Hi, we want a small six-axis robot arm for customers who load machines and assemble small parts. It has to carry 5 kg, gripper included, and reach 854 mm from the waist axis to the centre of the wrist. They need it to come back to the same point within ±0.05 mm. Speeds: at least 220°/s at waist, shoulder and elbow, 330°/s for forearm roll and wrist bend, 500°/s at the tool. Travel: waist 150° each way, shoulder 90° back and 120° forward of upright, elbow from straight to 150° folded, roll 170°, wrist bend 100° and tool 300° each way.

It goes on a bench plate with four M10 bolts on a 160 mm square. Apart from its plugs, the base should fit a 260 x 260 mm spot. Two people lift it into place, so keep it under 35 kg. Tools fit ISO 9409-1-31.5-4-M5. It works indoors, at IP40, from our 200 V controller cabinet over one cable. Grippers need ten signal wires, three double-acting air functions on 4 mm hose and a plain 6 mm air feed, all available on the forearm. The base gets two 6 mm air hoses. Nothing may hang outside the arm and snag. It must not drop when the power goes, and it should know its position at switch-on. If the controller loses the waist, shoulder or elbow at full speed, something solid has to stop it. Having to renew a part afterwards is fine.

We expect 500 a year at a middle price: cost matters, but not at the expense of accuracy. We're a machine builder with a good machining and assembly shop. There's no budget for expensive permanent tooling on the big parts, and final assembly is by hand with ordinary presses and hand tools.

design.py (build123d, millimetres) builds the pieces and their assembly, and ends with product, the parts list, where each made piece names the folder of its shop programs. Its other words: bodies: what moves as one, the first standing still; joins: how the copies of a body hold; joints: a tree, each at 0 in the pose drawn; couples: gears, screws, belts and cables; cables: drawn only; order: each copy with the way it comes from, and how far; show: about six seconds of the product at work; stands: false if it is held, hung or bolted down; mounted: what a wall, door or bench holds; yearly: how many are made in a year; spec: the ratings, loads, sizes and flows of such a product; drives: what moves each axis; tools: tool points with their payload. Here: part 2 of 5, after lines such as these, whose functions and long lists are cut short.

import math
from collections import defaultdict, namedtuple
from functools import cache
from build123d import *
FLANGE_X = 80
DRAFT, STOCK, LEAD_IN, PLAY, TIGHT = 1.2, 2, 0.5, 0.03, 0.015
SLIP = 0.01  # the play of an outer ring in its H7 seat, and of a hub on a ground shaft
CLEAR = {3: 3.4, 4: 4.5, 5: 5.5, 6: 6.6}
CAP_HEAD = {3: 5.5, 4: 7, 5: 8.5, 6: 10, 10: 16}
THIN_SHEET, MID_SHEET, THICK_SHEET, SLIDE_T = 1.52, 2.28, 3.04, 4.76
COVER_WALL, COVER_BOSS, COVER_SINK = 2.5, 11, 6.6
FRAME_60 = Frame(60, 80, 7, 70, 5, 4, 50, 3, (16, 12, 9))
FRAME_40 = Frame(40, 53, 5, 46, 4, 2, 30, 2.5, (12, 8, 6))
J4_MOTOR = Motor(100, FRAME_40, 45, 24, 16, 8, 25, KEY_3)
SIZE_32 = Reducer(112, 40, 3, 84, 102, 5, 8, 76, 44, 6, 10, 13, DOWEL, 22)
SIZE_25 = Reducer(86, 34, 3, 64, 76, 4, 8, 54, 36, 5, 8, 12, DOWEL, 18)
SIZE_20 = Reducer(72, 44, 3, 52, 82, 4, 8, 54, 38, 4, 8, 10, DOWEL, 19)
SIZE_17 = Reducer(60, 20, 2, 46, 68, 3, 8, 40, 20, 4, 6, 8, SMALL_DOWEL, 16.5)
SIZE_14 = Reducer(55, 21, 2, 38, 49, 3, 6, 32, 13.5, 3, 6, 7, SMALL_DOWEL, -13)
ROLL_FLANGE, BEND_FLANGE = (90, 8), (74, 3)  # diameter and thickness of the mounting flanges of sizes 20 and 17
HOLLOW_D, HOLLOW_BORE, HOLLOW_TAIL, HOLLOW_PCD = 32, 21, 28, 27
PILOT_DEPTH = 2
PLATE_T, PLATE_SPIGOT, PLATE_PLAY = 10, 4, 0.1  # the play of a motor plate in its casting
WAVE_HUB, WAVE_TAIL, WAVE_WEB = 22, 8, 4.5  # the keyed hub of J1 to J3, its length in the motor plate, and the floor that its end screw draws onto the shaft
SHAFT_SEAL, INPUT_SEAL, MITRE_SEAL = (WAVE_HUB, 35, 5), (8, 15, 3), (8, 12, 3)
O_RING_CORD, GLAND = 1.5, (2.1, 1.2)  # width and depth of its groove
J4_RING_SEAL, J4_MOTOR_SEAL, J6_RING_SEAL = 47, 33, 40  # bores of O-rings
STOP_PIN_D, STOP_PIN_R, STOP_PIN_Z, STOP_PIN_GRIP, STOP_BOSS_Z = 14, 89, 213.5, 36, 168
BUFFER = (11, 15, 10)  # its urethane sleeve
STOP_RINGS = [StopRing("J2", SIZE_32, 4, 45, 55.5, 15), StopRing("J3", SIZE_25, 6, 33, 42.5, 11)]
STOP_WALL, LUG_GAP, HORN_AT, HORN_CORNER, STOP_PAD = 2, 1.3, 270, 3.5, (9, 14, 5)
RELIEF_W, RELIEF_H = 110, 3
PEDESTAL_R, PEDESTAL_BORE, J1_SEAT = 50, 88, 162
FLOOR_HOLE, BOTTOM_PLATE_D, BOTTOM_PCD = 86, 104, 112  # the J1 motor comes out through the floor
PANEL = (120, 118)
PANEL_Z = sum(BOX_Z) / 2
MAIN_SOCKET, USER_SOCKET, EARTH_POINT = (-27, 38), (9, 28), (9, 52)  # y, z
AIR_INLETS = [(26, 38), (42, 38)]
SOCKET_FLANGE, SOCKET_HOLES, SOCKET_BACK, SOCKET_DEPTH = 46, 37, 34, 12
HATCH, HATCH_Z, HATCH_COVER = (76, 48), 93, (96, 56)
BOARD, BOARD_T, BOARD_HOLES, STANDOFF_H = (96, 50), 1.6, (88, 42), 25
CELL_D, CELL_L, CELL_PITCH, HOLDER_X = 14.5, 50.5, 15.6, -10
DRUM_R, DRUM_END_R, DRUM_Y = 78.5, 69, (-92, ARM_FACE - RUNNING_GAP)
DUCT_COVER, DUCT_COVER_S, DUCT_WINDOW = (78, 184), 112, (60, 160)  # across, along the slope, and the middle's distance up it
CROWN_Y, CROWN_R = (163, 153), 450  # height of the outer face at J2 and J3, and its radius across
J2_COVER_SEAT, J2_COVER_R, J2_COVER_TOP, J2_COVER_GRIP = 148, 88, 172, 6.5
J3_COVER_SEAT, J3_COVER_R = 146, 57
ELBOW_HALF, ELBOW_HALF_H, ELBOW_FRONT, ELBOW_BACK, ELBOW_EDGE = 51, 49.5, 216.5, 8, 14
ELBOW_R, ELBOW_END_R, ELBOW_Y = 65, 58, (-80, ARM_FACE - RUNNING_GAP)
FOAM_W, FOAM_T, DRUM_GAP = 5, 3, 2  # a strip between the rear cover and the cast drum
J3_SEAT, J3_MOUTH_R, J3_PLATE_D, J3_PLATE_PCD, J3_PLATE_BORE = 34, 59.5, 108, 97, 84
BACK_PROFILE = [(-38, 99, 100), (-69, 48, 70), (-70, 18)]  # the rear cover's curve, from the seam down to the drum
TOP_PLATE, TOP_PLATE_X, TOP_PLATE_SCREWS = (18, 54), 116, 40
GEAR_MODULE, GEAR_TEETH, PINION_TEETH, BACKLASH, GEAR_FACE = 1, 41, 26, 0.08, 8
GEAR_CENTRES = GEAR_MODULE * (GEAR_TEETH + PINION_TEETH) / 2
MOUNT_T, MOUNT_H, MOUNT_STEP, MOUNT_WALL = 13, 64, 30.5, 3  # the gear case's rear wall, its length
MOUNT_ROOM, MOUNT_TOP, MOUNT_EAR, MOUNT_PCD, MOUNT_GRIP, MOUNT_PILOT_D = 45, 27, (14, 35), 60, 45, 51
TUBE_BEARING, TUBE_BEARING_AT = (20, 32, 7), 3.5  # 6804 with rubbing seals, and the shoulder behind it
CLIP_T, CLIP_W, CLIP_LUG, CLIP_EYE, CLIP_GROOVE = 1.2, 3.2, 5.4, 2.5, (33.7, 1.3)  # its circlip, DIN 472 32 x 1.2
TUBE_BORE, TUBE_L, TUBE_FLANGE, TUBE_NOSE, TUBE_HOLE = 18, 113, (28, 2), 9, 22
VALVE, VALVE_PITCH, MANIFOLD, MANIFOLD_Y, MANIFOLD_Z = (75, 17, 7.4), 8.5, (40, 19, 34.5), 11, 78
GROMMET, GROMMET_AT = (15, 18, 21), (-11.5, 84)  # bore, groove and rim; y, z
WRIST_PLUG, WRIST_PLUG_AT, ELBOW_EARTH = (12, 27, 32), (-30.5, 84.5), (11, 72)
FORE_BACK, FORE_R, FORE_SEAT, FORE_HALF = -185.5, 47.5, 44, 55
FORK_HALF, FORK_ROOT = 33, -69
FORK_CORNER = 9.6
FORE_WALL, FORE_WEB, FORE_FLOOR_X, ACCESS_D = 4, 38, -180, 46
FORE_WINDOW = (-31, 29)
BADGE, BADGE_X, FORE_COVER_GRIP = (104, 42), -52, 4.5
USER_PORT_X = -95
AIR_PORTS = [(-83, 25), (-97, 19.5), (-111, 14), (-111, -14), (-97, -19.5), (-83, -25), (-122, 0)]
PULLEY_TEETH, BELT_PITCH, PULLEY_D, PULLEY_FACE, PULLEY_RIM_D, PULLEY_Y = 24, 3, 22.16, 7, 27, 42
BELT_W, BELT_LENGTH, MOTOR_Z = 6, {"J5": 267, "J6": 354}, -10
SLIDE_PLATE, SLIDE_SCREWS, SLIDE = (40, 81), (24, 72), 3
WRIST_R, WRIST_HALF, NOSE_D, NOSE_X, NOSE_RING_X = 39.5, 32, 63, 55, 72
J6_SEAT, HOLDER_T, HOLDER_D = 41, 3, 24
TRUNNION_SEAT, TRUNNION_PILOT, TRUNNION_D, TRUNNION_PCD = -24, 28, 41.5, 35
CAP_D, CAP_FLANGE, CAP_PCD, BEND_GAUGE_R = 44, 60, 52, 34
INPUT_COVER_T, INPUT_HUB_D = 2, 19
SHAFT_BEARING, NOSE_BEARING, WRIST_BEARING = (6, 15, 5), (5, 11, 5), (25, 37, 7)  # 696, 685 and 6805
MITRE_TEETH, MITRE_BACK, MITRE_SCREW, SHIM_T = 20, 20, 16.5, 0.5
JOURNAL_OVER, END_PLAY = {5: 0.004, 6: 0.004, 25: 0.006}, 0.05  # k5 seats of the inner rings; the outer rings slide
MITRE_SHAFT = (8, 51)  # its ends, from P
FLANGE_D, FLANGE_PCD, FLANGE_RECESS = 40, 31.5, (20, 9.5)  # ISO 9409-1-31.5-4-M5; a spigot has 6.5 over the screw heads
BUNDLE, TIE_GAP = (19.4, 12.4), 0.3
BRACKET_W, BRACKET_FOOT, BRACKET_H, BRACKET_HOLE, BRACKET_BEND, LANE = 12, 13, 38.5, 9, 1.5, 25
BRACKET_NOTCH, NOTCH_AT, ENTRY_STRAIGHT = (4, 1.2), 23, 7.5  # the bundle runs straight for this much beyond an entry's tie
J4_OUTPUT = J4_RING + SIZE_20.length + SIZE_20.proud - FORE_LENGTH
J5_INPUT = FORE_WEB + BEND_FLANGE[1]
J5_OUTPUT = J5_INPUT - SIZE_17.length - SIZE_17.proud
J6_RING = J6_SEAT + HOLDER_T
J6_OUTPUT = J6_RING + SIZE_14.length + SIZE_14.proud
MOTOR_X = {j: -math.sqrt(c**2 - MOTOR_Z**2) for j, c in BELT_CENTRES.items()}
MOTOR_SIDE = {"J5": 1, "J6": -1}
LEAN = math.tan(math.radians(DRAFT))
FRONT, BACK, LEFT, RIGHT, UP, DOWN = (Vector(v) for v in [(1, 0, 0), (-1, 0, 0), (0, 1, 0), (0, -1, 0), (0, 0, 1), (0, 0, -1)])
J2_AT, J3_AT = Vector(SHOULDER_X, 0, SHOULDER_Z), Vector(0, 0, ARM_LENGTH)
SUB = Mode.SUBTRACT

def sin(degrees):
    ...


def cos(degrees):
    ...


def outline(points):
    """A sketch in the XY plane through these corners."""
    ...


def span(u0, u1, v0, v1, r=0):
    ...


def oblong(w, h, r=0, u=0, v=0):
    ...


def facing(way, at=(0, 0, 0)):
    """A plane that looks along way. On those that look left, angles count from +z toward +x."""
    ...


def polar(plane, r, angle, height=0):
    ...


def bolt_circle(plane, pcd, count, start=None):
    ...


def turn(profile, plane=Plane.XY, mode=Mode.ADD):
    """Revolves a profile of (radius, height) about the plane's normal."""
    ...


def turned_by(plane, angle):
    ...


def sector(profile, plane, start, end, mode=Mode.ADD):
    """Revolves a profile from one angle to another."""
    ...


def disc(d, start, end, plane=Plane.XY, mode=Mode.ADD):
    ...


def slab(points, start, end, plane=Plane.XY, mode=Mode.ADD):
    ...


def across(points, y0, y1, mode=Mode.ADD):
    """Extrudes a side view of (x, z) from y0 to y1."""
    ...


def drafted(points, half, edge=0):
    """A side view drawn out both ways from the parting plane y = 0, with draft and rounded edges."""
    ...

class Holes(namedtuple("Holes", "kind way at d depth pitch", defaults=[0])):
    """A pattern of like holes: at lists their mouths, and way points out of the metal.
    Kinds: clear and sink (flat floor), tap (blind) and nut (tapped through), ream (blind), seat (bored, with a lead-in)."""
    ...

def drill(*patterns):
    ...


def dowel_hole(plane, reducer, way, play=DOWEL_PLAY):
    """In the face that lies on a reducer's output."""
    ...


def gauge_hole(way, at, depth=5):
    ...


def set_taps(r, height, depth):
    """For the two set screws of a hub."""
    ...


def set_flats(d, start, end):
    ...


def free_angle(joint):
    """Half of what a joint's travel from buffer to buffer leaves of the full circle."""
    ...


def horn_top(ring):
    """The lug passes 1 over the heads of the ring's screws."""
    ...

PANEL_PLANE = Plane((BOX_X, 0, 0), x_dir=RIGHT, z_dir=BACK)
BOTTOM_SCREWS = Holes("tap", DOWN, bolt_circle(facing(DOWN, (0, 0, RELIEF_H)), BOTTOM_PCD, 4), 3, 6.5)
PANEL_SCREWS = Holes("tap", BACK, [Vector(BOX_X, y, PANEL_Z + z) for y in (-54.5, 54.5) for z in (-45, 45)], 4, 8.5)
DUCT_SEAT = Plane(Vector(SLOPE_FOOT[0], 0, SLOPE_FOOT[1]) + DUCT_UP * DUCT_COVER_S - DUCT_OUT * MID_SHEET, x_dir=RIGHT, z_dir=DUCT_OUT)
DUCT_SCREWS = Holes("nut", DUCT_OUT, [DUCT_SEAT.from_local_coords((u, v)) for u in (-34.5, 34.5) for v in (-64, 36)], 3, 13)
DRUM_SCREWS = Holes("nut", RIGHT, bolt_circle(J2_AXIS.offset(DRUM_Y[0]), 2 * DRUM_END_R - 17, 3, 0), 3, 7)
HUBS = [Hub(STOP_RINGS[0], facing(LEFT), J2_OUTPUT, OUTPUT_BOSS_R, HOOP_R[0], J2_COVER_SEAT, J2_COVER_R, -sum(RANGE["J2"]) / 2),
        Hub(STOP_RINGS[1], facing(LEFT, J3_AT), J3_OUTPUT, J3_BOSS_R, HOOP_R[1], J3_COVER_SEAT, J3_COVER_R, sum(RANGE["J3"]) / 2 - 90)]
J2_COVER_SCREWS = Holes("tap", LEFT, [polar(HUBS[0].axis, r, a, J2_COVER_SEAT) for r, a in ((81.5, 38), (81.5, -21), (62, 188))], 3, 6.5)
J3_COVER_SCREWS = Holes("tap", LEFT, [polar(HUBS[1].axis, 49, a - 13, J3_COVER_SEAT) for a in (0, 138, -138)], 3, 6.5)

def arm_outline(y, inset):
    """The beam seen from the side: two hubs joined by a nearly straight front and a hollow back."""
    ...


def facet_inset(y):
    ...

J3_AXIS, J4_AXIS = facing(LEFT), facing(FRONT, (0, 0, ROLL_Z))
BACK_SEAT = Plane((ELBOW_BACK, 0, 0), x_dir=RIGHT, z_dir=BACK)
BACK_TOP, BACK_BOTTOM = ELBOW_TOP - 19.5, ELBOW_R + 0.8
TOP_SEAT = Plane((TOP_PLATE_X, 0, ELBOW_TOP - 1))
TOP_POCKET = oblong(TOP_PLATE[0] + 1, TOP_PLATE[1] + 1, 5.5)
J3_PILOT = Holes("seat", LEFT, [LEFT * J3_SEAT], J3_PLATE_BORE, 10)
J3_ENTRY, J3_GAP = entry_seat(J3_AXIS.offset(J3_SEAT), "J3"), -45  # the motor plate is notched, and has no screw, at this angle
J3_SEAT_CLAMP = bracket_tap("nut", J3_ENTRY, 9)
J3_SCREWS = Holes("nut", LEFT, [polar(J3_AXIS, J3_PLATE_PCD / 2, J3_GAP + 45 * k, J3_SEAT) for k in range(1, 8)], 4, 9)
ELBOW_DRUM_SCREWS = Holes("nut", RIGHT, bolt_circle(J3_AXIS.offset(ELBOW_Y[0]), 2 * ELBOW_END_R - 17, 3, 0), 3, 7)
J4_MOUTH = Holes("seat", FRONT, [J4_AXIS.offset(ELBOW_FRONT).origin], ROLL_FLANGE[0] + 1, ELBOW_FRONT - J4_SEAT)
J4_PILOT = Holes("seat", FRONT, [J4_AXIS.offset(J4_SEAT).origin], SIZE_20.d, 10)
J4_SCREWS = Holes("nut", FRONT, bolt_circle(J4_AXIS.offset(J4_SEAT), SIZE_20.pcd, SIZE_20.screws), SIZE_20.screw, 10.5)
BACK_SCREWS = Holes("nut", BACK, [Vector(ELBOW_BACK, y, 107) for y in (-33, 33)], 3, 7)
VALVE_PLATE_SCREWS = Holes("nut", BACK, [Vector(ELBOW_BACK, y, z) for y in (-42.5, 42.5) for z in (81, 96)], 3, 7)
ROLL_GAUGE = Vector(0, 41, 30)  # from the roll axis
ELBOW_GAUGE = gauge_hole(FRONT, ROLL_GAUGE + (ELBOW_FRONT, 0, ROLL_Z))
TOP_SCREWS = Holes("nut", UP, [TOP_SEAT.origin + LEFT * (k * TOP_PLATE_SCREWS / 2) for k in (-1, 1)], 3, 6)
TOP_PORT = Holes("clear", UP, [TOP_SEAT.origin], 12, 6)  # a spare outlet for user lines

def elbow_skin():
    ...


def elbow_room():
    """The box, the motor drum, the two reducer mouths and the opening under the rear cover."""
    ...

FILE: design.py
def make_elbow_housing():
    with BuildPart() as elbow:
        add(elbow_skin())
        add(elbow_room(), mode=SUB)
        disc(2 * ELBOW_R + 10, ELBOW_Y[1], ELBOW_Y[1] + 5, J3_AXIS, SUB)
        disc(2 * ELBOW_R + 10, ELBOW_Y[0] - 5, ELBOW_Y[0], J3_AXIS, SUB)
        disc(2 * J3_MOUTH_R - 1, J3_SEAT, J3_SEAT + 5, J3_AXIS, SUB)
        disc(170, ELBOW_FRONT, ELBOW_FRONT + 8, J4_AXIS, SUB)
        slab(span(-70, 70, BACK_BOTTOM, 140), 0, 8, BACK_SEAT, SUB)
        slab(TOP_POCKET, 0, 5, TOP_SEAT, SUB)
        drill(J3_PILOT, J3_SCREWS, J3_SEAT_CLAMP, ELBOW_DRUM_SCREWS, J4_MOUTH, J4_PILOT, J4_SCREWS, ELBOW_GAUGE, BACK_SCREWS, VALVE_PLATE_SCREWS, TOP_SCREWS, TOP_PORT)
    return elbow.part


# ================================================================ forearm
ROLL_AXIS, BEND_AXIS = facing(FRONT), facing(LEFT)
FORE_BOSS_D, FORE_BOSS_X = SIZE_20.d, J4_OUTPUT - PILOT_DEPTH  # the boss backs the rear wall out to the cheeks, inside the heads of the reducer's screws
FORE_EDGE_R = FORE_R - FORE_SEAT * LEAN
PORT_Z = FORE_R - 2
PORT_POCKET = span(-131, -75, -32, 32, 8)
FORE_COVER_AT = [(42, 0), (-56, 40.5), (-56, -40.5)]
FORE_COVER_SCREWS = [Holes("tap", way, [Vector(x, way.Y * FORE_SEAT, z) for x, z in FORE_COVER_AT], 3, 6.5) for way in (LEFT, RIGHT)]
FORE_PILOT = Holes("seat", BACK, [FRONT * FORE_BOSS_X], SIZE_20.out_d, PILOT_DEPTH)
TUBE_SEAT = Holes("seat", BACK, [FRONT * J4_OUTPUT], *TUBE_FLANGE)
FORE_BOLTS = Holes("clear", BACK, bolt_circle(ROLL_AXIS.offset(J4_OUTPUT), SIZE_20.out_pcd, SIZE_20.out_screws), CLEAR[4], FORE_FLOOR_X - J4_OUTPUT + STOCK)
FORE_DOWEL = dowel_hole(ROLL_AXIS.offset(J4_OUTPUT), SIZE_20, BACK, -TIGHT)  # the J4 reducer is closed behind, so its dowel is pressed into the forearm
J5_PILOT = Holes("seat", LEFT, [LEFT * FORE_WEB], SIZE_17.d, FORE_WEB - FORK_HALF)
J5_SCREWS = Holes("nut", LEFT, [polar(BEND_AXIS, SIZE_17.pcd / 2, 90 + 45 * k, FORE_WEB) for k in range(1, 8)], 3, FORE_WEB - FORK_HALF)
CAP_PILOT = Holes("seat", RIGHT, [RIGHT * FORE_WEB], CAP_D, FORE_WEB - FORK_HALF)
CAP_SCREWS = Holes("nut", RIGHT, bolt_circle(BEND_AXIS.offset(-FORE_WEB), CAP_PCD, 4), 3, FORE_WEB - FORK_HALF)
SLIDE_TAPS = {j: Holes("nut", LEFT * s, [Vector(MOTOR_X[j] + u * SLIDE_SCREWS[0] / 2, s * FORE_WEB, v * SLIDE_SCREWS[1] / 2 - 0.5) for u in (-1, 1) for v in (-1, 1)], 3,
                       FORE_WEB - FORK_HALF) for j, s in MOTOR_SIDE.items()}
FORE_EARTH = Holes("nut", LEFT, [Vector(-170, FORE_WEB, 35.5)], 4, FORE_WEB - FORK_HALF)
FORE_GAUGES = [gauge_hole(BACK, ROLL_GAUGE + FRONT * FORE_BACK, FORE_FLOOR_X - FORE_BACK + 1), gauge_hole(RIGHT, (BEND_GAUGE_R, -FORE_WEB, 0), FORE_WEB - FORK_HALF + 1)]
# the milled slot of the fork, flared at its tips to lead the wrist in
FORK_SLOT = [(FORK_ROOT, -FORK_HALF, FORK_CORNER), (FORE_R - 3, -FORK_HALF), (FORE_R + 3, -FORK_HALF - 2), (75, -FORK_HALF - 2, FORK_CORNER), (75, FORK_HALF + 2, FORK_CORNER),
             (FORE_R + 3, FORK_HALF + 2), (FORE_R - 3, FORK_HALF), (FORK_ROOT, FORK_HALF, FORK_CORNER)]
USER_PORT = Holes("nut", UP, [Vector(USER_PORT_X, 0, PORT_Z)], 16, 7, 1)
AIR_TAPS = Holes("nut", UP, [Vector(x, y, PORT_Z) for x, y in AIR_PORTS[:-1]], 6, 7)
FEED_TAP = Holes("nut", UP, [Vector(*AIR_PORTS[-1], PORT_Z)], 10, 7, 1)
# the floor under each side cover: round the reducer, between the screw bosses and round the motors
CHEEK_POCKET = [(38, -38, 37.9), (38, 38, 37.9), (-40, 38, 8), (-48, 35, 8), (-64, 35, 5), (-69, 42, 5), (FORE_FLOOR_X, 42, 8), (FORE_FLOOR_X, -42, 8), (-69, -42, 5),
                (-64, -35, 5), (-48, -35, 8), (-40, -38, 8)]


def fore_profile(r, back, corner=0):
    return [(back, -r, corner), (r, -r, r), (r, r, r), (back, r, corner)]


@cache
def forearm_skin():
    with BuildPart() as skin:
        add(drafted(fore_profile(FORE_R, FORE_BACK - STOCK - 1), FORE_SEAT + STOCK))
        disc(FORE_BOSS_D + 2 * STOCK, FORE_BOSS_X - 5, FORE_BACK + 2, ROLL_AXIS)
        add(drafted(span(FORE_BOSS_X - STOCK - 0.7, 60, -60, 60), 60), mode=Mode.INTERSECT)
    return skin.part


@cache
def forearm_room():
    """The slot of the fork, the motor room behind it and the hollows under the side covers."""
    inner, front = FORE_R - FORE_WALL - 0.5, FORK_ROOT - FORE_WALL
    with BuildPart() as room:
        slab(span(FORE_FLOOR_X - 1, front, -FORK_HALF, FORK_HALF, 2), -inner, inner)
        slab(span(-133, front + 5, -FORK_HALF - 5, FORK_HALF + 5), PORT_Z - 7, inner + 1, mode=SUB)
        across(span(FORE_FLOOR_X - 0.5, front - 0.5, *FORE_WINDOW, 3), -FORE_SEAT, FORE_SEAT)
        disc(ACCESS_D + 2, FORE_FLOOR_X - 5, FORE_FLOOR_X + STOCK, ROLL_AXIS, SUB)
        slab(span(FORK_ROOT + STOCK, 70, STOCK - FORK_HALF, FORK_HALF - STOCK, FORK_CORNER - STOCK), -60, 60)
        disc(ACCESS_D, front - 2, FORK_ROOT + STOCK + 2, ROLL_AXIS)
        disc(TUBE_HOLE, FORE_BOSS_X - 5, FORE_FLOOR_X + 4, ROLL_AXIS)
        for way, bore in ((1, SIZE_17.d), (-1, CAP_D)):
            disc(bore - 2 * STOCK, 0, way * FORE_SEAT, BEND_AXIS)
            across(fore_profile(33, FORE_FLOOR_X + 2, 6), way * (FORE_WEB + STOCK), way * (FORE_SEAT + 4))
    return room.part


def make_forearm():
    with BuildPart() as forearm:
        add(forearm_skin())
        add(forearm_room(), mode=SUB)
        for way in (1, -1):
            across(span(-200, 60, -60, 60), way * FORE_SEAT, way * 60, SUB)
            across(CHEEK_POCKET, way * FORE_WEB, way * 50, SUB)
        turn(span(FORE_BOSS_D / 2, 80, FORE_BACK - 10, FORE_BACK), ROLL_AXIS, SUB)
        disc(80, FORE_BOSS_X - 5, FORE_BOSS_X, ROLL_AXIS, SUB)
        disc(ACCESS_D + 6, FORE_FLOOR_X, FORE_FLOOR_X + 4, ROLL_AXIS, SUB)
        slab(PORT_POCKET, PORT_Z, PORT_Z + 5, mode=SUB)
        slab(FORK_SLOT, -60, 60, mode=SUB)
        drill(FORE_PILOT, TUBE_SEAT, FORE_BOLTS, FORE_DOWEL, J5_PILOT, J5_SCREWS, CAP_PILOT, CAP_SCREWS, *SLIDE_TAPS.values(), *FORE_COVER_SCREWS, FORE_EARTH, *FORE_GAUGES,
              USER_PORT, AIR_TAPS, FEED_TAP)
    return forearm.part


# ================================================================ wrist housing, its inside
WRIST_WALL_Y = J5_OUTPUT - 4
WRIST_POCKET = Holes("seat", LEFT, [LEFT * WRIST_HALF], SIZE_17.d + 2, WRIST_HALF - J5_OUTPUT - 1.5)
WRIST_PILOT = Holes("seat", LEFT, [LEFT * (J5_OUTPUT + 1.5)], SIZE_17.out_d, 1.5)
WRIST_BOLTS = Holes("clear", LEFT, bolt_circle(BEND_AXIS.offset(J5_OUTPUT), SIZE_17.out_pcd, SIZE_17.out_screws), CLEAR[4], J5_OUTPUT - WRIST_WALL_Y + STOCK)
WRIST_DOWEL = dowel_hole(BEND_AXIS.offset(J5_OUTPUT), SIZE_17, LEFT)
WRIST_GAUGE = gauge_hole(RIGHT, (BEND_GAUGE_R, -WRIST_HALF, 0))
TRUNNION_POCKET = Holes("seat", RIGHT, [RIGHT * WRIST_HALF], TRUNNION_D + 1.5, WRIST_HALF + TRUNNION_SEAT)
TRUNNION_BORE = Holes("seat", RIGHT, [LEFT * TRUNNION_SEAT], TRUNNION_PILOT, WRIST_WALL_Y - TRUNNION_SEAT)
TRUNNION_SCREWS = Holes("tap", RIGHT, bolt_circle(BEND_AXIS.offset(TRUNNION_SEAT), TRUNNION_PCD, 4), 3, 7)
NOSE_BORE = Holes("seat", FRONT, [FRONT * NOSE_X], SIZE_14.d, NOSE_X - J6_SEAT)
HOLDER_BORE = Holes("seat", FRONT, [FRONT * J6_SEAT], HOLDER_D, J6_SEAT - 4)
J6_SCREWS = Holes("tap", FRONT, bolt_circle(ROLL_AXIS.offset(J6_SEAT), SIZE_14.pcd, SIZE_14.screws, 0), 3, 8.3)


@cache
def wrist_skin():
    half = WRIST_HALF + STOCK
    with BuildPart() as skin:
        turn([(0, -50), (WRIST_R - 1.5, -50), (WRIST_R + 0.3, 0), (WRIST_R - 1.5, 50), (0, 50)], Plane((0, 0, 0), x_dir=BACK, z_dir=LEFT))
        turn([(0, 0), (NOSE_D / 2, 0), (NOSE_D / 2, NOSE_X + 5), (0, NOSE_X + 5)], ROLL_AXIS)
        fillet(skin.edges(Select.NEW), 6)
        add(drafted(span(-60, NOSE_X + STOCK + 0.5, -60, 60), half), mode=Mode.INTERSECT)
        turn([(0, J5_OUTPUT + 3), (SIZE_17.d / 2 - 2, J5_OUTPUT + 3, 3), (SIZE_17.d / 2 - 1, half + 1), (0, half + 1)], BEND_AXIS, SUB)
    return skin.part


@cache
def wrist_room():
    """The chamber of the mitre gears, and the bores that lead into it."""
    with BuildPart() as room:
        turn([(0, -14), (WRIST_R - 6, -14, 6), (WRIST_R - 6, WRIST_WALL_Y - STOCK, 6), (0, WRIST_WALL_Y - STOCK)], BEND_AXIS)
        turn([(0, SHAFT_BEARING[2] + MITRE_BACK), (HOLDER_D / 2 + 4, SHAFT_BEARING[2] + MITRE_BACK, 2), (HOLDER_D / 2 + 6, 40), (0, 40)], ROLL_AXIS, SUB)
        turn([(0, -40), (TRUNNION_D / 2 - STOCK, -40), (TRUNNION_D / 2 - STOCK, TRUNNION_SEAT - STOCK), (TRUNNION_PILOT / 2 - STOCK, TRUNNION_SEAT - STOCK),
              (TRUNNION_PILOT / 2 - STOCK, WRIST_WALL_Y - STOCK), (0, WRIST_WALL_Y - STOCK)], BEND_AXIS)
        turn([(0, 0), (HOLDER_D / 2 - STOCK, 0), (HOLDER_D / 2 - STOCK, J6_SEAT + STOCK), (SIZE_14.d / 2 - STOCK, J6_SEAT + STOCK), (SIZE_14.d / 2 - STOCK, NOSE_X + 6), (0, NOSE_X + 6)], ROLL_AXIS)
    return room.part


def make_wrist_housing():
    with BuildPart() as wrist:
        add(wrist_skin())
        add(wrist_room(), mode=SUB)
        slab(span(-60, NOSE_X, -WRIST_HALF, WRIST_HALF), -60, 60, mode=Mode.INTERSECT)
        drill(WRIST_POCKET, WRIST_PILOT, WRIST_BOLTS, WRIST_DOWEL, WRIST_GAUGE, TRUNNION_POCKET, TRUNNION_BORE, TRUNNION_SCREWS, NOSE_BORE, HOLDER_BORE, J6_SCREWS)
    return wrist.part


# ================================================================ moulded covers
# A cover is its skin, the hollow inside it and its screws, whose heads lie in sinks, so far above its seat.
Cover = namedtuple("Cover", "skin hollow screws grip", defaults=[COVER_WALL])


def cover_bosses(screws):
    cone = Solid.make_cone(COVER_BOSS / 2 - 0.2, COVER_BOSS / 2 + 0.6, 40)
    return [cone.moved(place) for place in screws.places()]


def cover_sinks(cover):
    cone = Solid.make_cone(COVER_SINK / 2, COVER_SINK / 2 + 0.8, 40)
    return [cone.moved(place) for place in cover.screws.places(cover.grip)]


def cover_hollow(cover):
    with BuildPart() as hollow:
        add(cover.hollow)
        add(cover_bosses(cover.screws), mode=SUB)
    return hollow.part


def moulded(cover):
    with BuildPart() as shell:
        add(cover.skin)
        add(cover_hollow(cover), mode=SUB)
        add(cover_sinks(cover), mode=SUB)
        drill(cover.screws.clearance(cover.grip))
    return shell.part


def round_cover(plane, r, screws):
    """A shallow dome with a rounded rim."""
    bodies = []
    for wall in (0, COVER_WALL):
        with BuildPart() as dome:
            below = 1 if wall else 0
            turn([(0, -below), (r - wall + 0.1 * below, -below), (r - wall - 0.6, 6.5 - wall, 4.5 - wall), (r / 2, 8.3 - wall, 400), (0, 8.3 - wall)], plane)
        bodies.append(dome.part)
    return Cover(*bodies, screws)


@cache
def turret_drum_cover():
    return round_cover(facing(RIGHT, J2_AT + LEFT * DRUM_Y[0]), DRUM_END_R, DRUM_SCREWS)


@cache
def elbow_drum_cover():
    return round_cover(facing(RIGHT, LEFT * ELBOW_Y[0]), ELBOW_END_R, ELBOW_DRUM_SCREWS)


@cache
def j3_cover():
    return round_cover(HUBS[1].axis.offset(J3_COVER_SEAT), J3_COVER_R, J3_COVER_SCREWS)


@cache
def j2_cover():
    """Carries on the arm's facet, then swells to a flat face that sinks back into the beam."""
    bodies, step = [], J2_COVER_SEAT + 9
    for wall in (0, COVER_WALL):
        seat = J2_COVER_SEAT - (1 if wall else 0)
        levels = [(seat, facet_inset(seat) + 1.2 * wall), (step - 0.7 * wall, facet_inset(step) + 0.75 * wall), (step + 2 - 0.7 * wall, 21 + 0.7 * wall), (J2_COVER_TOP + 3, 35 + 1.4 * wall)]
        with BuildPart() as body:
            add(Solid.make_loft([arm_outline(*level) for level in levels], ruled=True))
            slab([(140, -90), (J2_COVER_TOP - wall, -90), (J2_COVER_TOP - wall, 10, 300), (CROWN_Y[0] - 4.5 - wall, 100), (140, 100)], -90, 90, Plane.YZ, Mode.INTERSECT)
            turn([(0, 140), (J2_COVER_R + 0.2 - wall, 140), (J2_COVER_R - 0.8 - wall, 180), (0, 180)], Plane((0, 0, 0), x_dir=DOWN, z_dir=LEFT), Mode.INTERSECT)
        bodies.append(body.part)
    return Cover(*bodies, J2_COVER_SCREWS, J2_COVER_GRIP)


def over_drum(gap):
    """The profile of the elbow's drum, so much larger."""
    r = ELBOW_R + gap
    return [(0, -70), (r - 70 * LEAN, -70), (r, 0), (r - 70 * LEAN, 70), (0, 70)]


def drum_clearance():
    """What the elbow's rear cover leaves free for the drum."""
    with BuildPart() as free:
        turn(over_drum(DRUM_GAP), Plane((0, 0, 0), x_dir=DOWN, z_dir=LEFT))
        across([(-1, 0), (-1, BACK_BOTTOM + 0.5), (30, BACK_BOTTOM + 0.5 + 31 * LEAN), (30, 0)], -70, 70)
    return free.part


def back_cover_body(wall):
    """Carries the box's curve on down to the drum, narrowing a little toward the rear."""
    start, low, half = ELBOW_BACK + (1 if wall else 0), BACK_PROFILE[-1][1] + wall, ELBOW_HALF - wall
    (x1, z1, r1), (x2, z2, r2), (x3, _) = BACK_PROFILE
    with BuildPart() as body:
        across([(start, low - 2), (start, BACK_TOP - 0.6 - 0.9 * wall), (x1 + 0.7 * wall, z1 - 0.75 * wall, r1 - wall), (x2 + wall, z2 - 0.3 * wall, r2 - wall), (x3 + wall, low)], -60, 60)
        slab([(20, -half - 0.5), (20, half + 0.5), (-80, half - 3.7), (-80, 3.7 - half)], 0, 140, mode=Mode.INTERSECT)
        fillet([e for e in body.edges() if abs(e.center().Y) > 40 and e.center().X < start - 1 and e.center().Z > low + 1], ELBOW_EDGE - wall)
    return body.part


@cache
def elbow_back_cover():
    with BuildPart() as skin:
        add(back_cover_body(0))
        add(drum_clearance(), mode=SUB)
    return Cover(skin.part, back_cover_body(COVER_WALL), BACK_SCREWS)


def make_foam_strip():
    """Stuck on the drum under the edge of the rear cover, which squeezes it by a third."""
    with BuildPart() as strip:
        turn(over_drum(FOAM_T), J3_AXIS)
        turn(over_drum(0), J3_AXIS, SUB)
        add(back_cover_body(0.2), mode=Mode.INTERSECT)
        across(span(-1, 20, 0, 100), -60, 60, SUB)
        half, low = ELBOW_HALF - FOAM_W, BACK_PROFILE[-1][1] + FOAM_W
        slab([(0, -half), (0, half), (-55, half - 2.5), (-70, half - 9), (-70, 9 - half), (-55, 2.5 - half)], low, 100, mode=SUB)
    return strip.part


@cache
def forearm_cover():
    """The same on both sides, with an oval field for the badge."""
    bodies = []
    for wall in (0, COVER_WALL):
        seat = FORE_SEAT - (1 if wall else 0)
        with BuildPart() as body:
            extrude(Plane((0, seat, 0), x_dir=FRONT, z_dir=LEFT) * outline(fore_profile(FORE_EDGE_R - wall, FORE_BACK + wall, 11 - wall)), FORE_HALF - wall - seat, taper=3)
            fillet(body.faces().sort_by(Axis.Y)[-1].edges(), 9 - wall)
            if not wall:
                extrude(Plane((BADGE_X, FORE_HALF, 0), x_dir=FRONT, z_dir=LEFT) * outline(oblong(*BADGE, BADGE[1] / 2 - 1)), 0.7, taper=30)
        bodies.append(body.part)
    return Cover(*bodies, FORE_COVER_SCREWS[0], FORE_COVER_GRIP)


def make_turret_drum_cover():
    return moulded(turret_drum_cover())


def make_elbow_drum_cover():
    return moulded(elbow_drum_cover())


def make_j2_cover():
    return moulded(j2_cover())


def make_j3_cover():
    return moulded(j3_cover())


def make_elbow_back_cover():
    return moulded(elbow_back_cover())


def make_forearm_cover():
    return moulded(forearm_cover())


# ================================================================ sheet pieces, each lying on z = 0
# A blank is its outline, its thickness, round holes (x, y, d), other openings, and the tapped holes that are drilled after cutting.
Blank = namedtuple("Blank", "edge t rounds openings taps", defaults=[(), (), ()])


def flat_taps(d, spots, t, pitch=0):
    return Holes("nut", UP, [Vector(u, v, t) for u, v in spots], d, t, pitch)


def holes_for(screws, plane):
    """The round holes that a blank on this plane needs for these screws."""
    return [(round(p.X, 3), round(p.Y, 3), CLEAR[screws.d]) for p in map(plane.to_local_coords, screws.at)]


def grid(size, u=0, v=0):
    return [(u + i * size[0] / 2, v + k * size[1] / 2) for i in (-1, 1) for k in (-1, 1)]


def cut_sheet(blank):
    with BuildPart() as sheet:
        slab(blank.edge, 0, blank.t)
        for u, v, d in blank.rounds:
            disc(d, 0, blank.t, Plane((u, v, 0)), SUB)
        for opening in blank.openings:
            slab(opening, 0, blank.t, mode=SUB)
        drill(*blank.taps)
    return sheet.part


SOCKET_SCREWS = flat_taps(3, grid((SOCKET_HOLES, SOCKET_HOLES), -MAIN_SOCKET[0], MAIN_SOCKET[1]), THICK_SHEET)
HATCH_SCREWS = flat_taps(3, [(u * (HATCH_COVER[0] / 2 - 5), HATCH_Z) for u in (-1, 1)], THICK_SHEET)
EARTH_TAP = flat_taps(4, [(-EARTH_POINT[0], EARTH_POINT[1])], THICK_SHEET)
USER_TAP = flat_taps(16, [(-USER_SOCKET[0], USER_SOCKET[1])], THICK_SHEET, 1)
INLET_TAPS = flat_taps(10, [(-y, z) for y, z in AIR_INLETS], THICK_SHEET, 1)
STANDOFFS = Holes("clear", UP, [Vector(u, v, THICK_SHEET) for u, v in grid(BOARD_HOLES, 0, HATCH_Z)], 4.2, THICK_SHEET)
REAR_PANEL = Blank(oblong(*PANEL, 5, v=PANEL_Z), THICK_SHEET, [*holes_for(PANEL_SCREWS, PANEL_PLANE), (-MAIN_SOCKET[0], MAIN_SOCKET[1], SOCKET_BACK + 0.5)],
                   [oblong(*HATCH, 4, v=HATCH_Z)], [SOCKET_SCREWS, HATCH_SCREWS, EARTH_TAP, USER_TAP, INLET_TAPS, STANDOFFS])
BATTERY_COVER = Blank(oblong(*HATCH_COVER, 4, v=HATCH_Z), THIN_SHEET, holes_for(HATCH_SCREWS, Plane.XY))
BOTTOM_PLANE = facing(DOWN, (0, 0, RELIEF_H))
BOTTOM_PLATE = Blank(oblong(BOTTOM_PLATE_D, BOTTOM_PLATE_D, 25), 0.91, holes_for(BOTTOM_SCREWS, BOTTOM_PLANE))
DUCT_PLATE = Blank(oblong(*DUCT_COVER, 20), MID_SHEET, holes_for(DUCT_SCREWS, DUCT_SEAT))
PORT_PLATE = Blank(oblong(*TOP_PLATE, 5), THIN_SHEET, holes_for(TOP_SCREWS, TOP_SEAT))
VALVE_SCREWS = Holes("tap", BACK, [Vector(ELBOW_BACK, MANIFOLD_Y + (MANIFOLD[1] + VALVE[1]) / 2, MANIFOLD_Z + z) for z in (5, 17)], 3, 7)
ELBOW_EARTH_TAP = flat_taps(4, [(-ELBOW_EARTH[0], ELBOW_EARTH[1])], MID_SHEET)
FITTINGS_U = [-MANIFOLD_Y + k * (MANIFOLD[1] + 1) / 2 for k in (1, -1)]  # the notch that lets the manifold's fittings through
VALVE_PLATE = Blank([(-46.5, 67, 2), (46.5, 67, 2), (46.5, 101, 2), (FITTINGS_U[0], 101, 2), *((u, MANIFOLD_Z - 0.5, 2) for u in FITTINGS_U), (FITTINGS_U[1], 101, 2), (-46.5, 101, 2)], MID_SHEET,
                    [*holes_for(VALVE_PLATE_SCREWS, BACK_SEAT), *holes_for(VALVE_SCREWS, BACK_SEAT), (-GROMMET_AT[0], GROMMET_AT[1], GROMMET[1])],
                    [oblong(WRIST_PLUG[0] + 0.2, WRIST_PLUG[1] + 0.2, 0.5, -WRIST_PLUG_AT[0], WRIST_PLUG_AT[1])], [ELBOW_EARTH_TAP])
SLIDE_MOTOR_TAPS = flat_taps(4, [(p.X, p.Y) for p in bolt_circle(Plane((MOTOR_Z, 0, 0)), FRAME_40.pcd, 4)], SLIDE_T)
SLIDING_PLATE = Blank(oblong(*SLIDE_PLATE[::-1], 3, u=-0.5), SLIDE_T, [(MOTOR_Z, 0, FRAME_40.pilot + 0.3)],
                      [oblong(CLEAR[3], CLEAR[3] + SLIDE, CLEAR[3] / 2, u, v) for u, v in grid(SLIDE_SCREWS[::-1], -0.5)], [SLIDE_MOTOR_TAPS])
TIE_SLOT, TIE_T, TIE_W = (1.8, 5), 1, 3.6
TIE_AT = [LANE + k * (BUNDLE[0] / 2 + TIE_T / 2 + 0.2) for k in (-1, 1)]


def make_rear_panel():
    return cut_sheet(REAR_PANEL)


def make_battery_cover():
    return cut_sheet(BATTERY_COVER)


def make_bottom_plate():
    return cut_sheet(BOTTOM_PLATE)


def make_duct_cover():
    return cut_sheet(DUCT_PLATE)


def make_port_plate():
    return cut_sheet(PORT_PLATE)


def make_valve_plate():
    return cut_sheet(VALVE_PLATE)


def make_sliding_plate():
    return cut_sheet(SLIDING_PLATE)

def make_harness_bracket():
    """An angle with its screw at the origin. A tie passes through the two slots where the harness crosses the blade, and lies in the notches where it runs along it."""
    t, back, toe = THIN_SHEET, BRACKET_HOLE, BRACKET_HOLE - BRACKET_FOOT
    with BuildPart() as bracket:
        across([(toe, 0), (back, 0, BRACKET_BEND + t), (back, BRACKET_H), (back - t, BRACKET_H), (back - t, t, BRACKET_BEND), (toe, t)], -BRACKET_W / 2, BRACKET_W / 2)
        disc(CLEAR[4], 0, t, mode=SUB)
        for z in TIE_AT:
            slab(oblong(*TIE_SLOT[::-1], v=z), back - t, back, Plane.YZ, SUB)
        for y in (-BRACKET_W / 2, BRACKET_W / 2):
            slab(oblong(2 * BRACKET_NOTCH[1], BRACKET_NOTCH[0], u=y, v=NOTCH_AT), back - t, back, Plane.YZ, SUB)
    return bracket.part


BOARD_HOLDER_HOLES = [(HOLDER_X + k * 18, k * CELL_PITCH / 2) for k in (-1, 1)]
CELL_PLUGS, BOARD_OUTLET = [(24, k * CELL_PITCH) for k in (-1, 0, 1)], (41, 0)


def make_battery_board():
    """Joins the three cells through diodes to the encoders' backup line."""
    return cut_sheet(Blank(oblong(*BOARD), BOARD_T, [(u, v, 3.2) for u, v in grid(BOARD_HOLES) + BOARD_HOLDER_HOLES]))


# ================================================================ turned and milled pieces, each about z
C = -LEAD_IN  # a chamfer in a profile
PLATE_THROAT = WAVE_HUB + 3


def shaft(d):
    """The radius of a pilot for a bore of d."""
    return (d - PLAY) / 2


def plate_profile(d, pilot, reducer):
    """A motor plate: piloted in its casting, with the motor's register below, and the shaft seal and the reducer's pilot above."""
    top, low, seal_r = PLATE_T + PILOT_DEPTH, -PLATE_SPIGOT, SHAFT_SEAL[1] / 2
    register, seal = low + FRAME_60.pilot_h + 0.3, top - SHAFT_SEAL[2] - 0.5
    return [(FRAME_60.pilot / 2, low, C), ((pilot - PLATE_PLAY) / 2, low, C), ((pilot - PLATE_PLAY) / 2, 0),
            (d / 2, 0, C), (d / 2, PLATE_T, C), (shaft(reducer.bore), PLATE_T), (shaft(reducer.bore), top, C),
            (seal_r, top, C), (seal_r, seal), (PLATE_THROAT / 2, seal), (PLATE_THROAT / 2, register), (FRAME_60.pilot / 2, register)]


LARGE_PLATE = plate_profile(SIZE_32.d, PEDESTAL_BORE, SIZE_32)
J3_PLATE = plate_profile(J3_PLATE_D, J3_PLATE_BORE, SIZE_25)
PLATE_MOTOR_TAPS = Holes("tap", DOWN, bolt_circle(Plane.XY.offset(-PLATE_SPIGOT), FRAME_60.pcd, 4), FRAME_60.screw, 10.3)
LARGE_PLATE_HOLES = Holes("clear", UP, bolt_circle(Plane.XY.offset(PLATE_T), SIZE_32.pcd, SIZE_32.screws), CLEAR[SIZE_32.screw], PLATE_T)
UNIT_SINKS = Holes("sink", DOWN, bolt_circle(Plane.XY, SIZE_32.pcd, 2, 0), 6, 3.5)  # two screws keep plate and reducer together off the robot
UNIT_HOLES = Holes("clear", DOWN, UNIT_SINKS.at, CLEAR[3], PLATE_T)
J3_PLATE_HOLES = Holes("clear", UP, [J3_AXIS.offset(J3_SEAT).to_local_coords(p) + UP * PLATE_T for p in J3_SCREWS.at], CLEAR[4], PLATE_T)
J3_PLATE_SINKS = Holes("sink", UP, J3_PLATE_HOLES.at, 7.5, 4.2)  # the harness rolls over these heads
J3_RING_TAPS = Holes("tap", UP, bolt_circle(Plane.XY.offset(PLATE_T), SIZE_25.pcd, SIZE_25.screws), SIZE_25.screw, 11.2)
J3_NOTCH_W, J3_NOTCH_ARC = 19.1, (J3_GAP - 24, J3_GAP + 24)
J3_NOTCH_R = SIZE_25.d / 2 + 0.3 + J3_NOTCH_W / 2


def make_large_motor_plate():
    with BuildPart() as plate:
        turn(LARGE_PLATE)
        drill(PLATE_MOTOR_TAPS, LARGE_PLATE_HOLES, UNIT_SINKS, UNIT_HOLES)
    return plate.part


def make_j3_motor_plate():
    with BuildPart() as plate:
        turn(J3_PLATE)
        sector(oblong(J3_NOTCH_W, 2 * PLATE_T, u=J3_NOTCH_R, v=PLATE_T), Plane.XY, *J3_NOTCH_ARC, SUB)
        drill(PLATE_MOTOR_TAPS, J3_PLATE_HOLES, J3_PLATE_SINKS, J3_RING_TAPS, Holes("clear", DOWN, [polar(Plane.XY, J3_NOTCH_R, a) for a in J3_NOTCH_ARC], J3_NOTCH_W, 2 * PLATE_T))
    return plate.part


def stop_ring_profile(ring):
    """The blank, with z = 0 on the reducer's face and a lip round the reducer."""
    r, outer, top = ring.reducer.d / 2, ring.wall_r + STOP_WALL, horn_top(ring)
    return [(r, -PILOT_DEPTH, -0.3), (outer, -PILOT_DEPTH, C), (outer, top, C), (ring.bore_r, top, C), (ring.bore_r, 0), (r, 0)]


def pad_angle(ring):
    """Where the face of a pad lies, from the middle of the horn."""
    return free_angle(ring.joint) - ring.lug


def lug_room(ring, corner=HORN_CORNER):
    """The pocket inside the wall, from one flank of the horn round to the other."""
    r, t, flank = ring.wall_r, STOP_PAD[2], turned_by(Plane.XY, pad_angle(ring))
    lean = math.degrees(math.asin((corner - t) / (r - corner)))
    start = pad_angle(ring) + lean
    half = (180 - start) / 4
    spots = [(flank.from_local_coords((ring.bore_r - 5, -t)), 0), (flank.from_local_coords(((r + t * sin(lean)) / cos(lean), -t)), corner),
             *((polar(Plane.XY, r / cos(half), start + k * half), r) for k in (1, 3))]
    return [(p.X, way * p.Y, radius) for way in (1, -1) for p, radius in spots[::way]]


def stop_ring_holes(ring):
    """Those in the flange, those through the horn, the sinks of these, and the gauge hole."""
    unit, top = ring.reducer, horn_top(ring)
    spots = bolt_circle(Plane.XY, unit.pcd, unit.screws)
    in_horn = [p for p in spots if p.get_angle(FRONT) < pad_angle(ring) - 15]
    horn = Holes("clear", UP, [p + UP * top for p in in_horn], CLEAR[unit.screw], top)
    return (Holes("clear", UP, [p + UP * ring.flange for p in spots if p not in in_horn], CLEAR[unit.screw], ring.flange), horn,
            Holes("sink", UP, horn.at, CAP_HEAD[unit.screw] + 0.5, unit.screw), gauge_hole(UP, (unit.pcd / 2, 0, top)))


def stop_ring(ring):
    """Its wall shuts the stop off from the harness loop and guides that from inside; the horn stands toward +x."""
    with BuildPart() as cup:
        turn(stop_ring_profile(ring))
        slab(lug_room(ring), ring.flange, horn_top(ring), mode=SUB)
        drill(*(holes for holes in stop_ring_holes(ring) if holes.at))
    return cup.part


def make_j2_stop_ring():
    return stop_ring(STOP_RINGS[0])


def make_j3_stop_ring():
    return stop_ring(STOP_RINGS[1])


STOP_PIN_L = STOP_PIN_Z - STOP_BOSS_Z + STOP_PIN_GRIP
STOP_PIN = [(STOP_PIN_D + 2 * TIGHT, 0, STOP_PIN_L - BUFFER[2]), (BUFFER[0], STOP_PIN_L - BUFFER[2], STOP_PIN_L)]  # diameters and their ends


def make_stop_pin():
    return turned(stepped(STOP_PIN))


MOUNT_FOOT, MOUNT_HALF = -GEAR_CENTRES - FRAME_40.side / 2, FRAME_40.side / 2 + 2
MOUNT_SIDE = [(MOUNT_TOP, 14, 10), (MOUNT_EAR[0], 25, 9.6), (*MOUNT_EAR, 3), (-MOUNT_EAR[0], MOUNT_EAR[1], 3), (-MOUNT_EAR[0], MOUNT_HALF, 9.6), (MOUNT_FOOT, MOUNT_HALF, 4)]
MOUNT_EDGE = [(u, way * v, r) for way in (1, -1) for u, v, r in MOUNT_SIDE[::way]]
MOUNT_ANGLES = (75, 105, 255, 285)
MOUNT_HOLES = Holes("clear", UP, [polar(Plane.XY, MOUNT_PCD / 2, a, MOUNT_H) for a in MOUNT_ANGLES], CLEAR[5], MOUNT_GRIP + 1)
MOUNT_SINKS = Holes("sink", DOWN, [p + DOWN * MOUNT_H for p in MOUNT_HOLES.at], 9, MOUNT_H - MOUNT_GRIP)
MOUNT_MOTOR = Plane(BACK * GEAR_CENTRES)
MOUNT_MOTOR_TAPS = Holes("tap", DOWN, bolt_circle(MOUNT_MOTOR, FRAME_40.pcd, 2, 45), FRAME_40.screw, 8.1)
MOUNT_REGISTER = Holes("seat", DOWN, [MOUNT_MOTOR.origin], FRAME_40.pilot, MOUNT_STEP - MOUNT_WALL)
MOUNT_GEAR_ROOM = Holes("seat", UP, [UP * (MOUNT_H + PILOT_DEPTH)], MOUNT_ROOM, MOUNT_H + PILOT_DEPTH - MOUNT_T)
MOUNT_BEARING = Holes("seat", UP, [UP * MOUNT_T], TUBE_BEARING[1] - TIGHT, MOUNT_T - TUBE_BEARING_AT)
CLIP_AT = TUBE_BEARING_AT + TUBE_BEARING[2]
MOUNT_TUBE_HOLE = Holes("clear", DOWN, [Vector()], 25, MOUNT_T)
MOUNT_GREASE_TAPS = Holes("tap", DOWN, [Vector(0, v, 0) for v in (21, -21)], 6, MOUNT_T + 2)  # the nipple's, and the vent plug's


def gland(bore, plane):
    """The groove of an O-ring, above the plane."""
    turn(oblong(*GLAND, u=(bore + O_RING_CORD) / 2, v=GLAND[1] / 2), plane, SUB)


def make_j4_motor_mount():
    """The closed grease case of the roll gears, piloted in the reducer's back. It carries the motor and the cable tube's rear bearing."""
    with BuildPart() as mount:
        slab(MOUNT_EDGE, 0, MOUNT_H)
        slab(span(MOUNT_FOOT, -MOUNT_TOP, -50, 50), MOUNT_STEP, MOUNT_H, mode=SUB)
        disc(2 * shaft(MOUNT_PILOT_D), MOUNT_H, MOUNT_H + PILOT_DEPTH)
        drill(MOUNT_GEAR_ROOM, MOUNT_BEARING, MOUNT_TUBE_HOLE, MOUNT_REGISTER, MOUNT_HOLES, MOUNT_SINKS, MOUNT_MOTOR_TAPS, MOUNT_GREASE_TAPS)
        disc(CLIP_GROOVE[0], CLIP_AT, CLIP_AT + CLIP_GROOVE[1], mode=SUB)
        gland(J4_MOTOR_SEAL, MOUNT_MOTOR)
    return mount.part


def tooth_half_angle(teeth, r, backlash=BACKLASH):
    """Half the angle that an involute tooth of module 1 takes at radius r."""
    base = teeth / 2 * cos(20)
    roll = math.acos(base / max(r, base))
    return math.degrees((math.pi / 2 - backlash) / teeth + math.tan(math.radians(20)) - math.radians(20) - math.tan(roll) + roll)


def gear_outline(teeth):
    radii, edges = [teeth / 2 + h for h in (-1.25, -0.7, -0.2, 0.4, 1)], []
    for k in range(teeth):
        middle = 360 * k / teeth
        up, down = ([polar(Plane.XY, r * GEAR_MODULE, middle + way * tooth_half_angle(teeth, r)) for r in radii] for way in (-1, 1))
        following = polar(Plane.XY, radii[0] * GEAR_MODULE, middle + 360 / teeth - tooth_half_angle(teeth, radii[0]))
        edges += [Edge.make_spline(up), Edge.make_line(up[-1], down[-1]), Edge.make_spline(down[::-1]), Edge.make_line(down[0], following)]
    return Face(Wire(edges))


# The gear's hub is piloted on the reducer's hollow shaft and screwed to its end; the pinion is keyed.
Gear = namedtuple("Gear", "teeth bore hub hub_l seat")
ROLL_GEAR, ROLL_PINION = Gear(GEAR_TEETH, HOLLOW_BORE, 36, 12.5, HOLLOW_D), Gear(PINION_TEETH, J4_MOTOR.shaft, 18, 8, J4_MOTOR.shaft)
GEAR_BACK = HOLLOW_TAIL - PILOT_DEPTH + ROLL_GEAR.hub_l + GEAR_FACE  # from the reducer to the rear faces of the teeth
GEAR_HOLES = Holes("clear", UP, bolt_circle(Plane.XY.offset(ROLL_GEAR.hub_l + GEAR_FACE), HOLLOW_PCD, 4), CLEAR[3], ROLL_GEAR.hub_l + GEAR_FACE - PILOT_DEPTH)
PINION_SCREW = Holes("nut", FRONT, [Vector(ROLL_PINION.hub / 2, 0, ROLL_PINION.hub_l / 2)], 3, 6)


def key_top(motor):
    return motor.shaft / 2 - motor.key.sunk + motor.key.side


def hub_keyway(motor):
    """Width, and depth from the axis."""
    return motor.key.side + 0.02, key_top(motor) + 0.2


def gear_blank(gear, stock=0):
    tip, top, seat = GEAR_MODULE * (gear.teeth / 2 + 1), gear.hub_l + GEAR_FACE, gear.seat / 2 - stock
    bore = [(gear.bore / 2, top, C), (gear.bore / 2, PILOT_DEPTH), (seat, PILOT_DEPTH)] if gear.seat > gear.bore else [(seat, top, C)]
    return [(seat, 0, C), (gear.hub / 2, 0, C), (gear.hub / 2, gear.hub_l), (tip, gear.hub_l), (tip, top), *bore]


def spur_gear(gear):
    with BuildPart() as wheel:
        extrude(Plane.XY.offset(gear.hub_l) * gear_outline(gear.teeth), GEAR_FACE, dir=UP)
        disc(gear.hub, 0, gear.hub_l)
        turn([(r + 1, z) if r > gear.hub / 2 else (r, z, *corner) for r, z, *corner in gear_blank(gear)], mode=Mode.INTERSECT)
    return wheel.part


def make_j4_gear():
    with BuildPart() as gear:
        add(spur_gear(ROLL_GEAR))
        drill(GEAR_HOLES)
    return gear.part


def make_j4_pinion():
    width, depth = hub_keyway(J4_MOTOR)
    with BuildPart() as pinion:
        add(spur_gear(ROLL_PINION))
        slab(span(0, depth, -width / 2, width / 2), 0, ROLL_PINION.hub_l + GEAR_FACE, mode=SUB)
        drill(PINION_SCREW)
    return pinion.part


# Its flange is pressed into the forearm and its tail slides into a bearing, which keeps it 0.5 clear of the hollow shaft all round
TUBE_R = (TUBE_BEARING[0] - SLIP) / 2
CABLE_TUBE = [(TUBE_BORE / 2, -TUBE_L, C), (TUBE_R, -TUBE_L, -0.3), (TUBE_R, 0), (TUBE_FLANGE[0] / 2 + TIGHT, 0), (TUBE_FLANGE[0] / 2 + TIGHT, TUBE_FLANGE[1], -0.3),
              (TUBE_R + 0.5, TUBE_FLANGE[1]), (TUBE_R + 0.5, TUBE_NOSE, -0.3), (TUBE_BORE / 2, TUBE_NOSE, -1)]


def make_cable_tube():
    with BuildPart() as tube:
        turn(CABLE_TUBE)
    return tube.part


HUB_D = 8.8  # bears on the inner ring of a 696 only
PULLEY_H, GROOVE_W, GROOVE_DEPTH = PULLEY_FACE + 2.6, 1.9, 1.2
PULLEY = [(3, 0, -0.3), (HUB_D / 2, 0), (HUB_D / 2, 1), (PULLEY_D / 2, 1), (PULLEY_D / 2, 1 + PULLEY_FACE), (PULLEY_RIM_D / 2, 1 + PULLEY_FACE), (PULLEY_RIM_D / 2, PULLEY_H),
          (3, PULLEY_H, -0.3)]
PULLEY_SCREWS = set_taps(PULLEY_D / 2, PULLEY_H / 2, PULLEY_D / 2 - 2)
GROOVE_CENTRE = PULLEY_D / 2 - GROOVE_DEPTH + GROOVE_W / 2


def make_pulley():
    """24 grooves for a 3M belt. The two pulleys of a belt face opposite ways, so that their rims guide both its edges."""
    with BuildPart() as pulley:
        turn(PULLEY)
        with BuildSketch(Plane.XY.offset(1)):
            with PolarLocations(GROOVE_CENTRE + 1, PULLEY_TEETH, 180 / PULLEY_TEETH):
                SlotCenterToCenter(2, GROOVE_W)
        extrude(amount=PULLEY_FACE, mode=SUB)
        drill(*PULLEY_SCREWS)
    return pulley.part


SHAFT_FLATS = [(MITRE_SCREW - 2.5, MITRE_SCREW + 2.5), (PULLEY_Y + PULLEY_H / 2 - 2.5, PULLEY_Y + PULLEY_H / 2 + 2.5)]
SHAFT_BEARINGS = [MITRE_BACK + SHIM_T, PULLEY_Y - SHAFT_BEARING[2]]  # where the two of each mitre shaft begin, from P


def journal(bearing):
    return bearing[0] + JOURNAL_OVER[bearing[0]]


# diameters, from the gear's end: a hub's seat, a journal, the collar that spaces the inner rings and runs in the seal, a journal, a hub's seat
MITRE_ROUNDS = [(SHAFT_BEARING[0] - SLIP, MITRE_SHAFT[0], SHAFT_BEARINGS[0]), (journal(SHAFT_BEARING), SHAFT_BEARINGS[0], SHAFT_BEARINGS[0] + SHAFT_BEARING[2]),
                (MITRE_SEAL[0], SHAFT_BEARINGS[0] + SHAFT_BEARING[2], SHAFT_BEARINGS[1]), (journal(SHAFT_BEARING), SHAFT_BEARINGS[1], PULLEY_Y),
                (SHAFT_BEARING[0] - SLIP, PULLEY_Y, MITRE_SHAFT[1])]


def stepped(rounds, stock=0):
    """The profile of a shaft, with a lead-in at each end."""
    steps = [(d / 2 + stock, z) for d, *ends in rounds for z in ends]
    return [(0, steps[0][1]), (*steps[0], C - stock), *steps[1:-1], (*steps[-1], C - stock), (0, steps[-1][1])]


def make_mitre_shaft():
    """Drawn at its distance from P, with a flat for each set screw."""
    with BuildPart() as spindle:
        turn(stepped(MITRE_ROUNDS))
        for start, end in SHAFT_FLATS:
            set_flats(SHAFT_BEARING[0], start, end)
    return spindle.part


def bearing_bores(origin, top):
    """The inside of a sleeve with a 696 at each end and the seat of a sealing ring between them, from the top down."""
    r, seal, (inner, outer) = (SHAFT_BEARING[1] + SLIP) / 2, MITRE_SEAL[1] / 2, (z - origin for z in SHAFT_BEARINGS)
    return [(r, top, C), (r, outer - END_PLAY), (seal, outer - END_PLAY, -0.3), (seal, inner + SHAFT_BEARING[2]), (r, inner + SHAFT_BEARING[2]), (r, inner, C)]


TRUNNION_ENDS = (SHAFT_BEARINGS[0] + TRUNNION_SEAT, PULLEY_Y + TRUNNION_SEAT)
JOURNAL, JOURNAL_D = FORK_HALF + TRUNNION_SEAT, journal(WRIST_BEARING)


def trunnion_profile(stock=0):
    """Carries the wrist's right side, and holds the cross shaft of J6."""
    r, (low, top) = JOURNAL_D / 2 + stock, TRUNNION_ENDS
    return [(shaft(TRUNNION_PILOT), low, C), (shaft(TRUNNION_PILOT), 0), (TRUNNION_D / 2, 0, C), (TRUNNION_D / 2, 4, C), (14, 4), (14, JOURNAL), (r, JOURNAL), (r, top, -1 - stock),
            *bearing_bores(-TRUNNION_SEAT, top)]


TRUNNION_HOLES = Holes("clear", UP, bolt_circle(Plane.XY.offset(4), TRUNNION_PCD, 4), CLEAR[3], 4)
HOLDER = [(shaft(HOLDER_D), SHAFT_BEARINGS[0] - J6_SEAT, C), (shaft(HOLDER_D), 0), (shaft(SIZE_14.d), 0, C), (shaft(SIZE_14.d), HOLDER_T, C), *bearing_bores(J6_SEAT, HOLDER_T)]
HOLDER_HOLES = Holes("clear", UP, bolt_circle(Plane.XY.offset(HOLDER_T), SIZE_14.pcd, SIZE_14.screws, 0), CLEAR[3], HOLDER_T)
CAP_LOW, CAP_SEAT_R = FORK_HALF - FORE_WEB, (WRIST_BEARING[1] + SLIP) / 2
CAP_LIP = CAP_LOW + WRIST_BEARING[2] + 0.3  # the outer ring floats, as the J5 reducer alone locates the wrist
BEARING_CAP = [(CAP_SEAT_R, CAP_LOW, C), (shaft(CAP_D), CAP_LOW, C), (shaft(CAP_D), 0), (CAP_FLANGE / 2, 0, C), (CAP_FLANGE / 2, 3.5, C), (17, 3.5, C), (17, CAP_LIP), (CAP_SEAT_R, CAP_LIP)]
CAP_HOLES = Holes("clear", UP, bolt_circle(Plane.XY.offset(3.5), CAP_PCD, 4), CLEAR[3], 3.5)
# The J5 reducer's input side is shut by a cover, whose bearing takes the belt's pull together with a second one in the output. Heights count into the reducer
INPUT_BEARING_AT = J5_INPUT - PULLEY_Y + SHIM_T
INPUT_SEAL_AT = INPUT_BEARING_AT + SHAFT_BEARING[2] + 0.2
INPUT_HUB_END, INPUT_SEAT_R = INPUT_SEAL_AT + INPUT_SEAL[2], (SHAFT_BEARING[1] + SLIP) / 2
INPUT_COVER = [(6.3, INPUT_BEARING_AT - 1), (12.5, INPUT_BEARING_AT - 1), (13, -INPUT_COVER_T), (BEND_FLANGE[0] / 2, -INPUT_COVER_T, -0.3), (BEND_FLANGE[0] / 2, 0), (shaft(SIZE_17.bore), 0),
               (shaft(SIZE_17.bore), PILOT_DEPTH + 1, C), (INPUT_HUB_D / 2, PILOT_DEPTH + 1), (INPUT_HUB_D / 2, INPUT_HUB_END, C), (INPUT_SEAT_R, INPUT_HUB_END, C),
               (INPUT_SEAT_R, INPUT_BEARING_AT), (6.3, INPUT_BEARING_AT)]
INPUT_COVER_HOLES = Holes("clear", DOWN, [polar(Plane.XY, SIZE_17.pcd / 2, -90 - 45 * k, -INPUT_COVER_T) for k in range(1, 8)], CLEAR[3], INPUT_COVER_T)
RING_LIP, RING_H = J6_RING + SIZE_14.length - NOSE_X, NOSE_RING_X - NOSE_X
NOSE_RING = [(SIZE_14.d / 2, 0.2, C), (NOSE_D / 2, 0.2, C), (NOSE_D / 2, RING_H, -3.2), (FLANGE_D / 2 + 0.5, RING_H, -0.3), (FLANGE_D / 2 + 0.5, RING_LIP), (SIZE_14.d / 2, RING_LIP)]
RING_SINKS = Holes("sink", UP, bolt_circle(Plane.XY.offset(RING_H), SIZE_14.pcd, SIZE_14.screws, 0), 6.4, 3.5)
RING_HOLES = Holes("clear", UP, RING_SINKS.at, CLEAR[3], RING_H - RING_LIP)
RING_GAUGE = gauge_hole(UP, polar(Plane.XY, SIZE_14.pcd / 2, 90, RING_H), 4)  # a two-pin gauge joins it to the flange's dowel hole
FLANGE_H, FLANGE_FLOOR = FLANGE_X - J6_OUTPUT, FLANGE_X - J6_OUTPUT - FLANGE_RECESS[1]
TOOL_FLANGE = [(0, 0), (SIZE_14.out_d / 2, 0), (SIZE_14.out_d / 2, -1.5, C), (shaft(FLANGE_D), -1.5, C), (shaft(FLANGE_D), FLANGE_H, C), (FLANGE_RECESS[0] / 2, FLANGE_H, C),
               (FLANGE_RECESS[0] / 2, FLANGE_FLOOR), (0, FLANGE_FLOOR)]
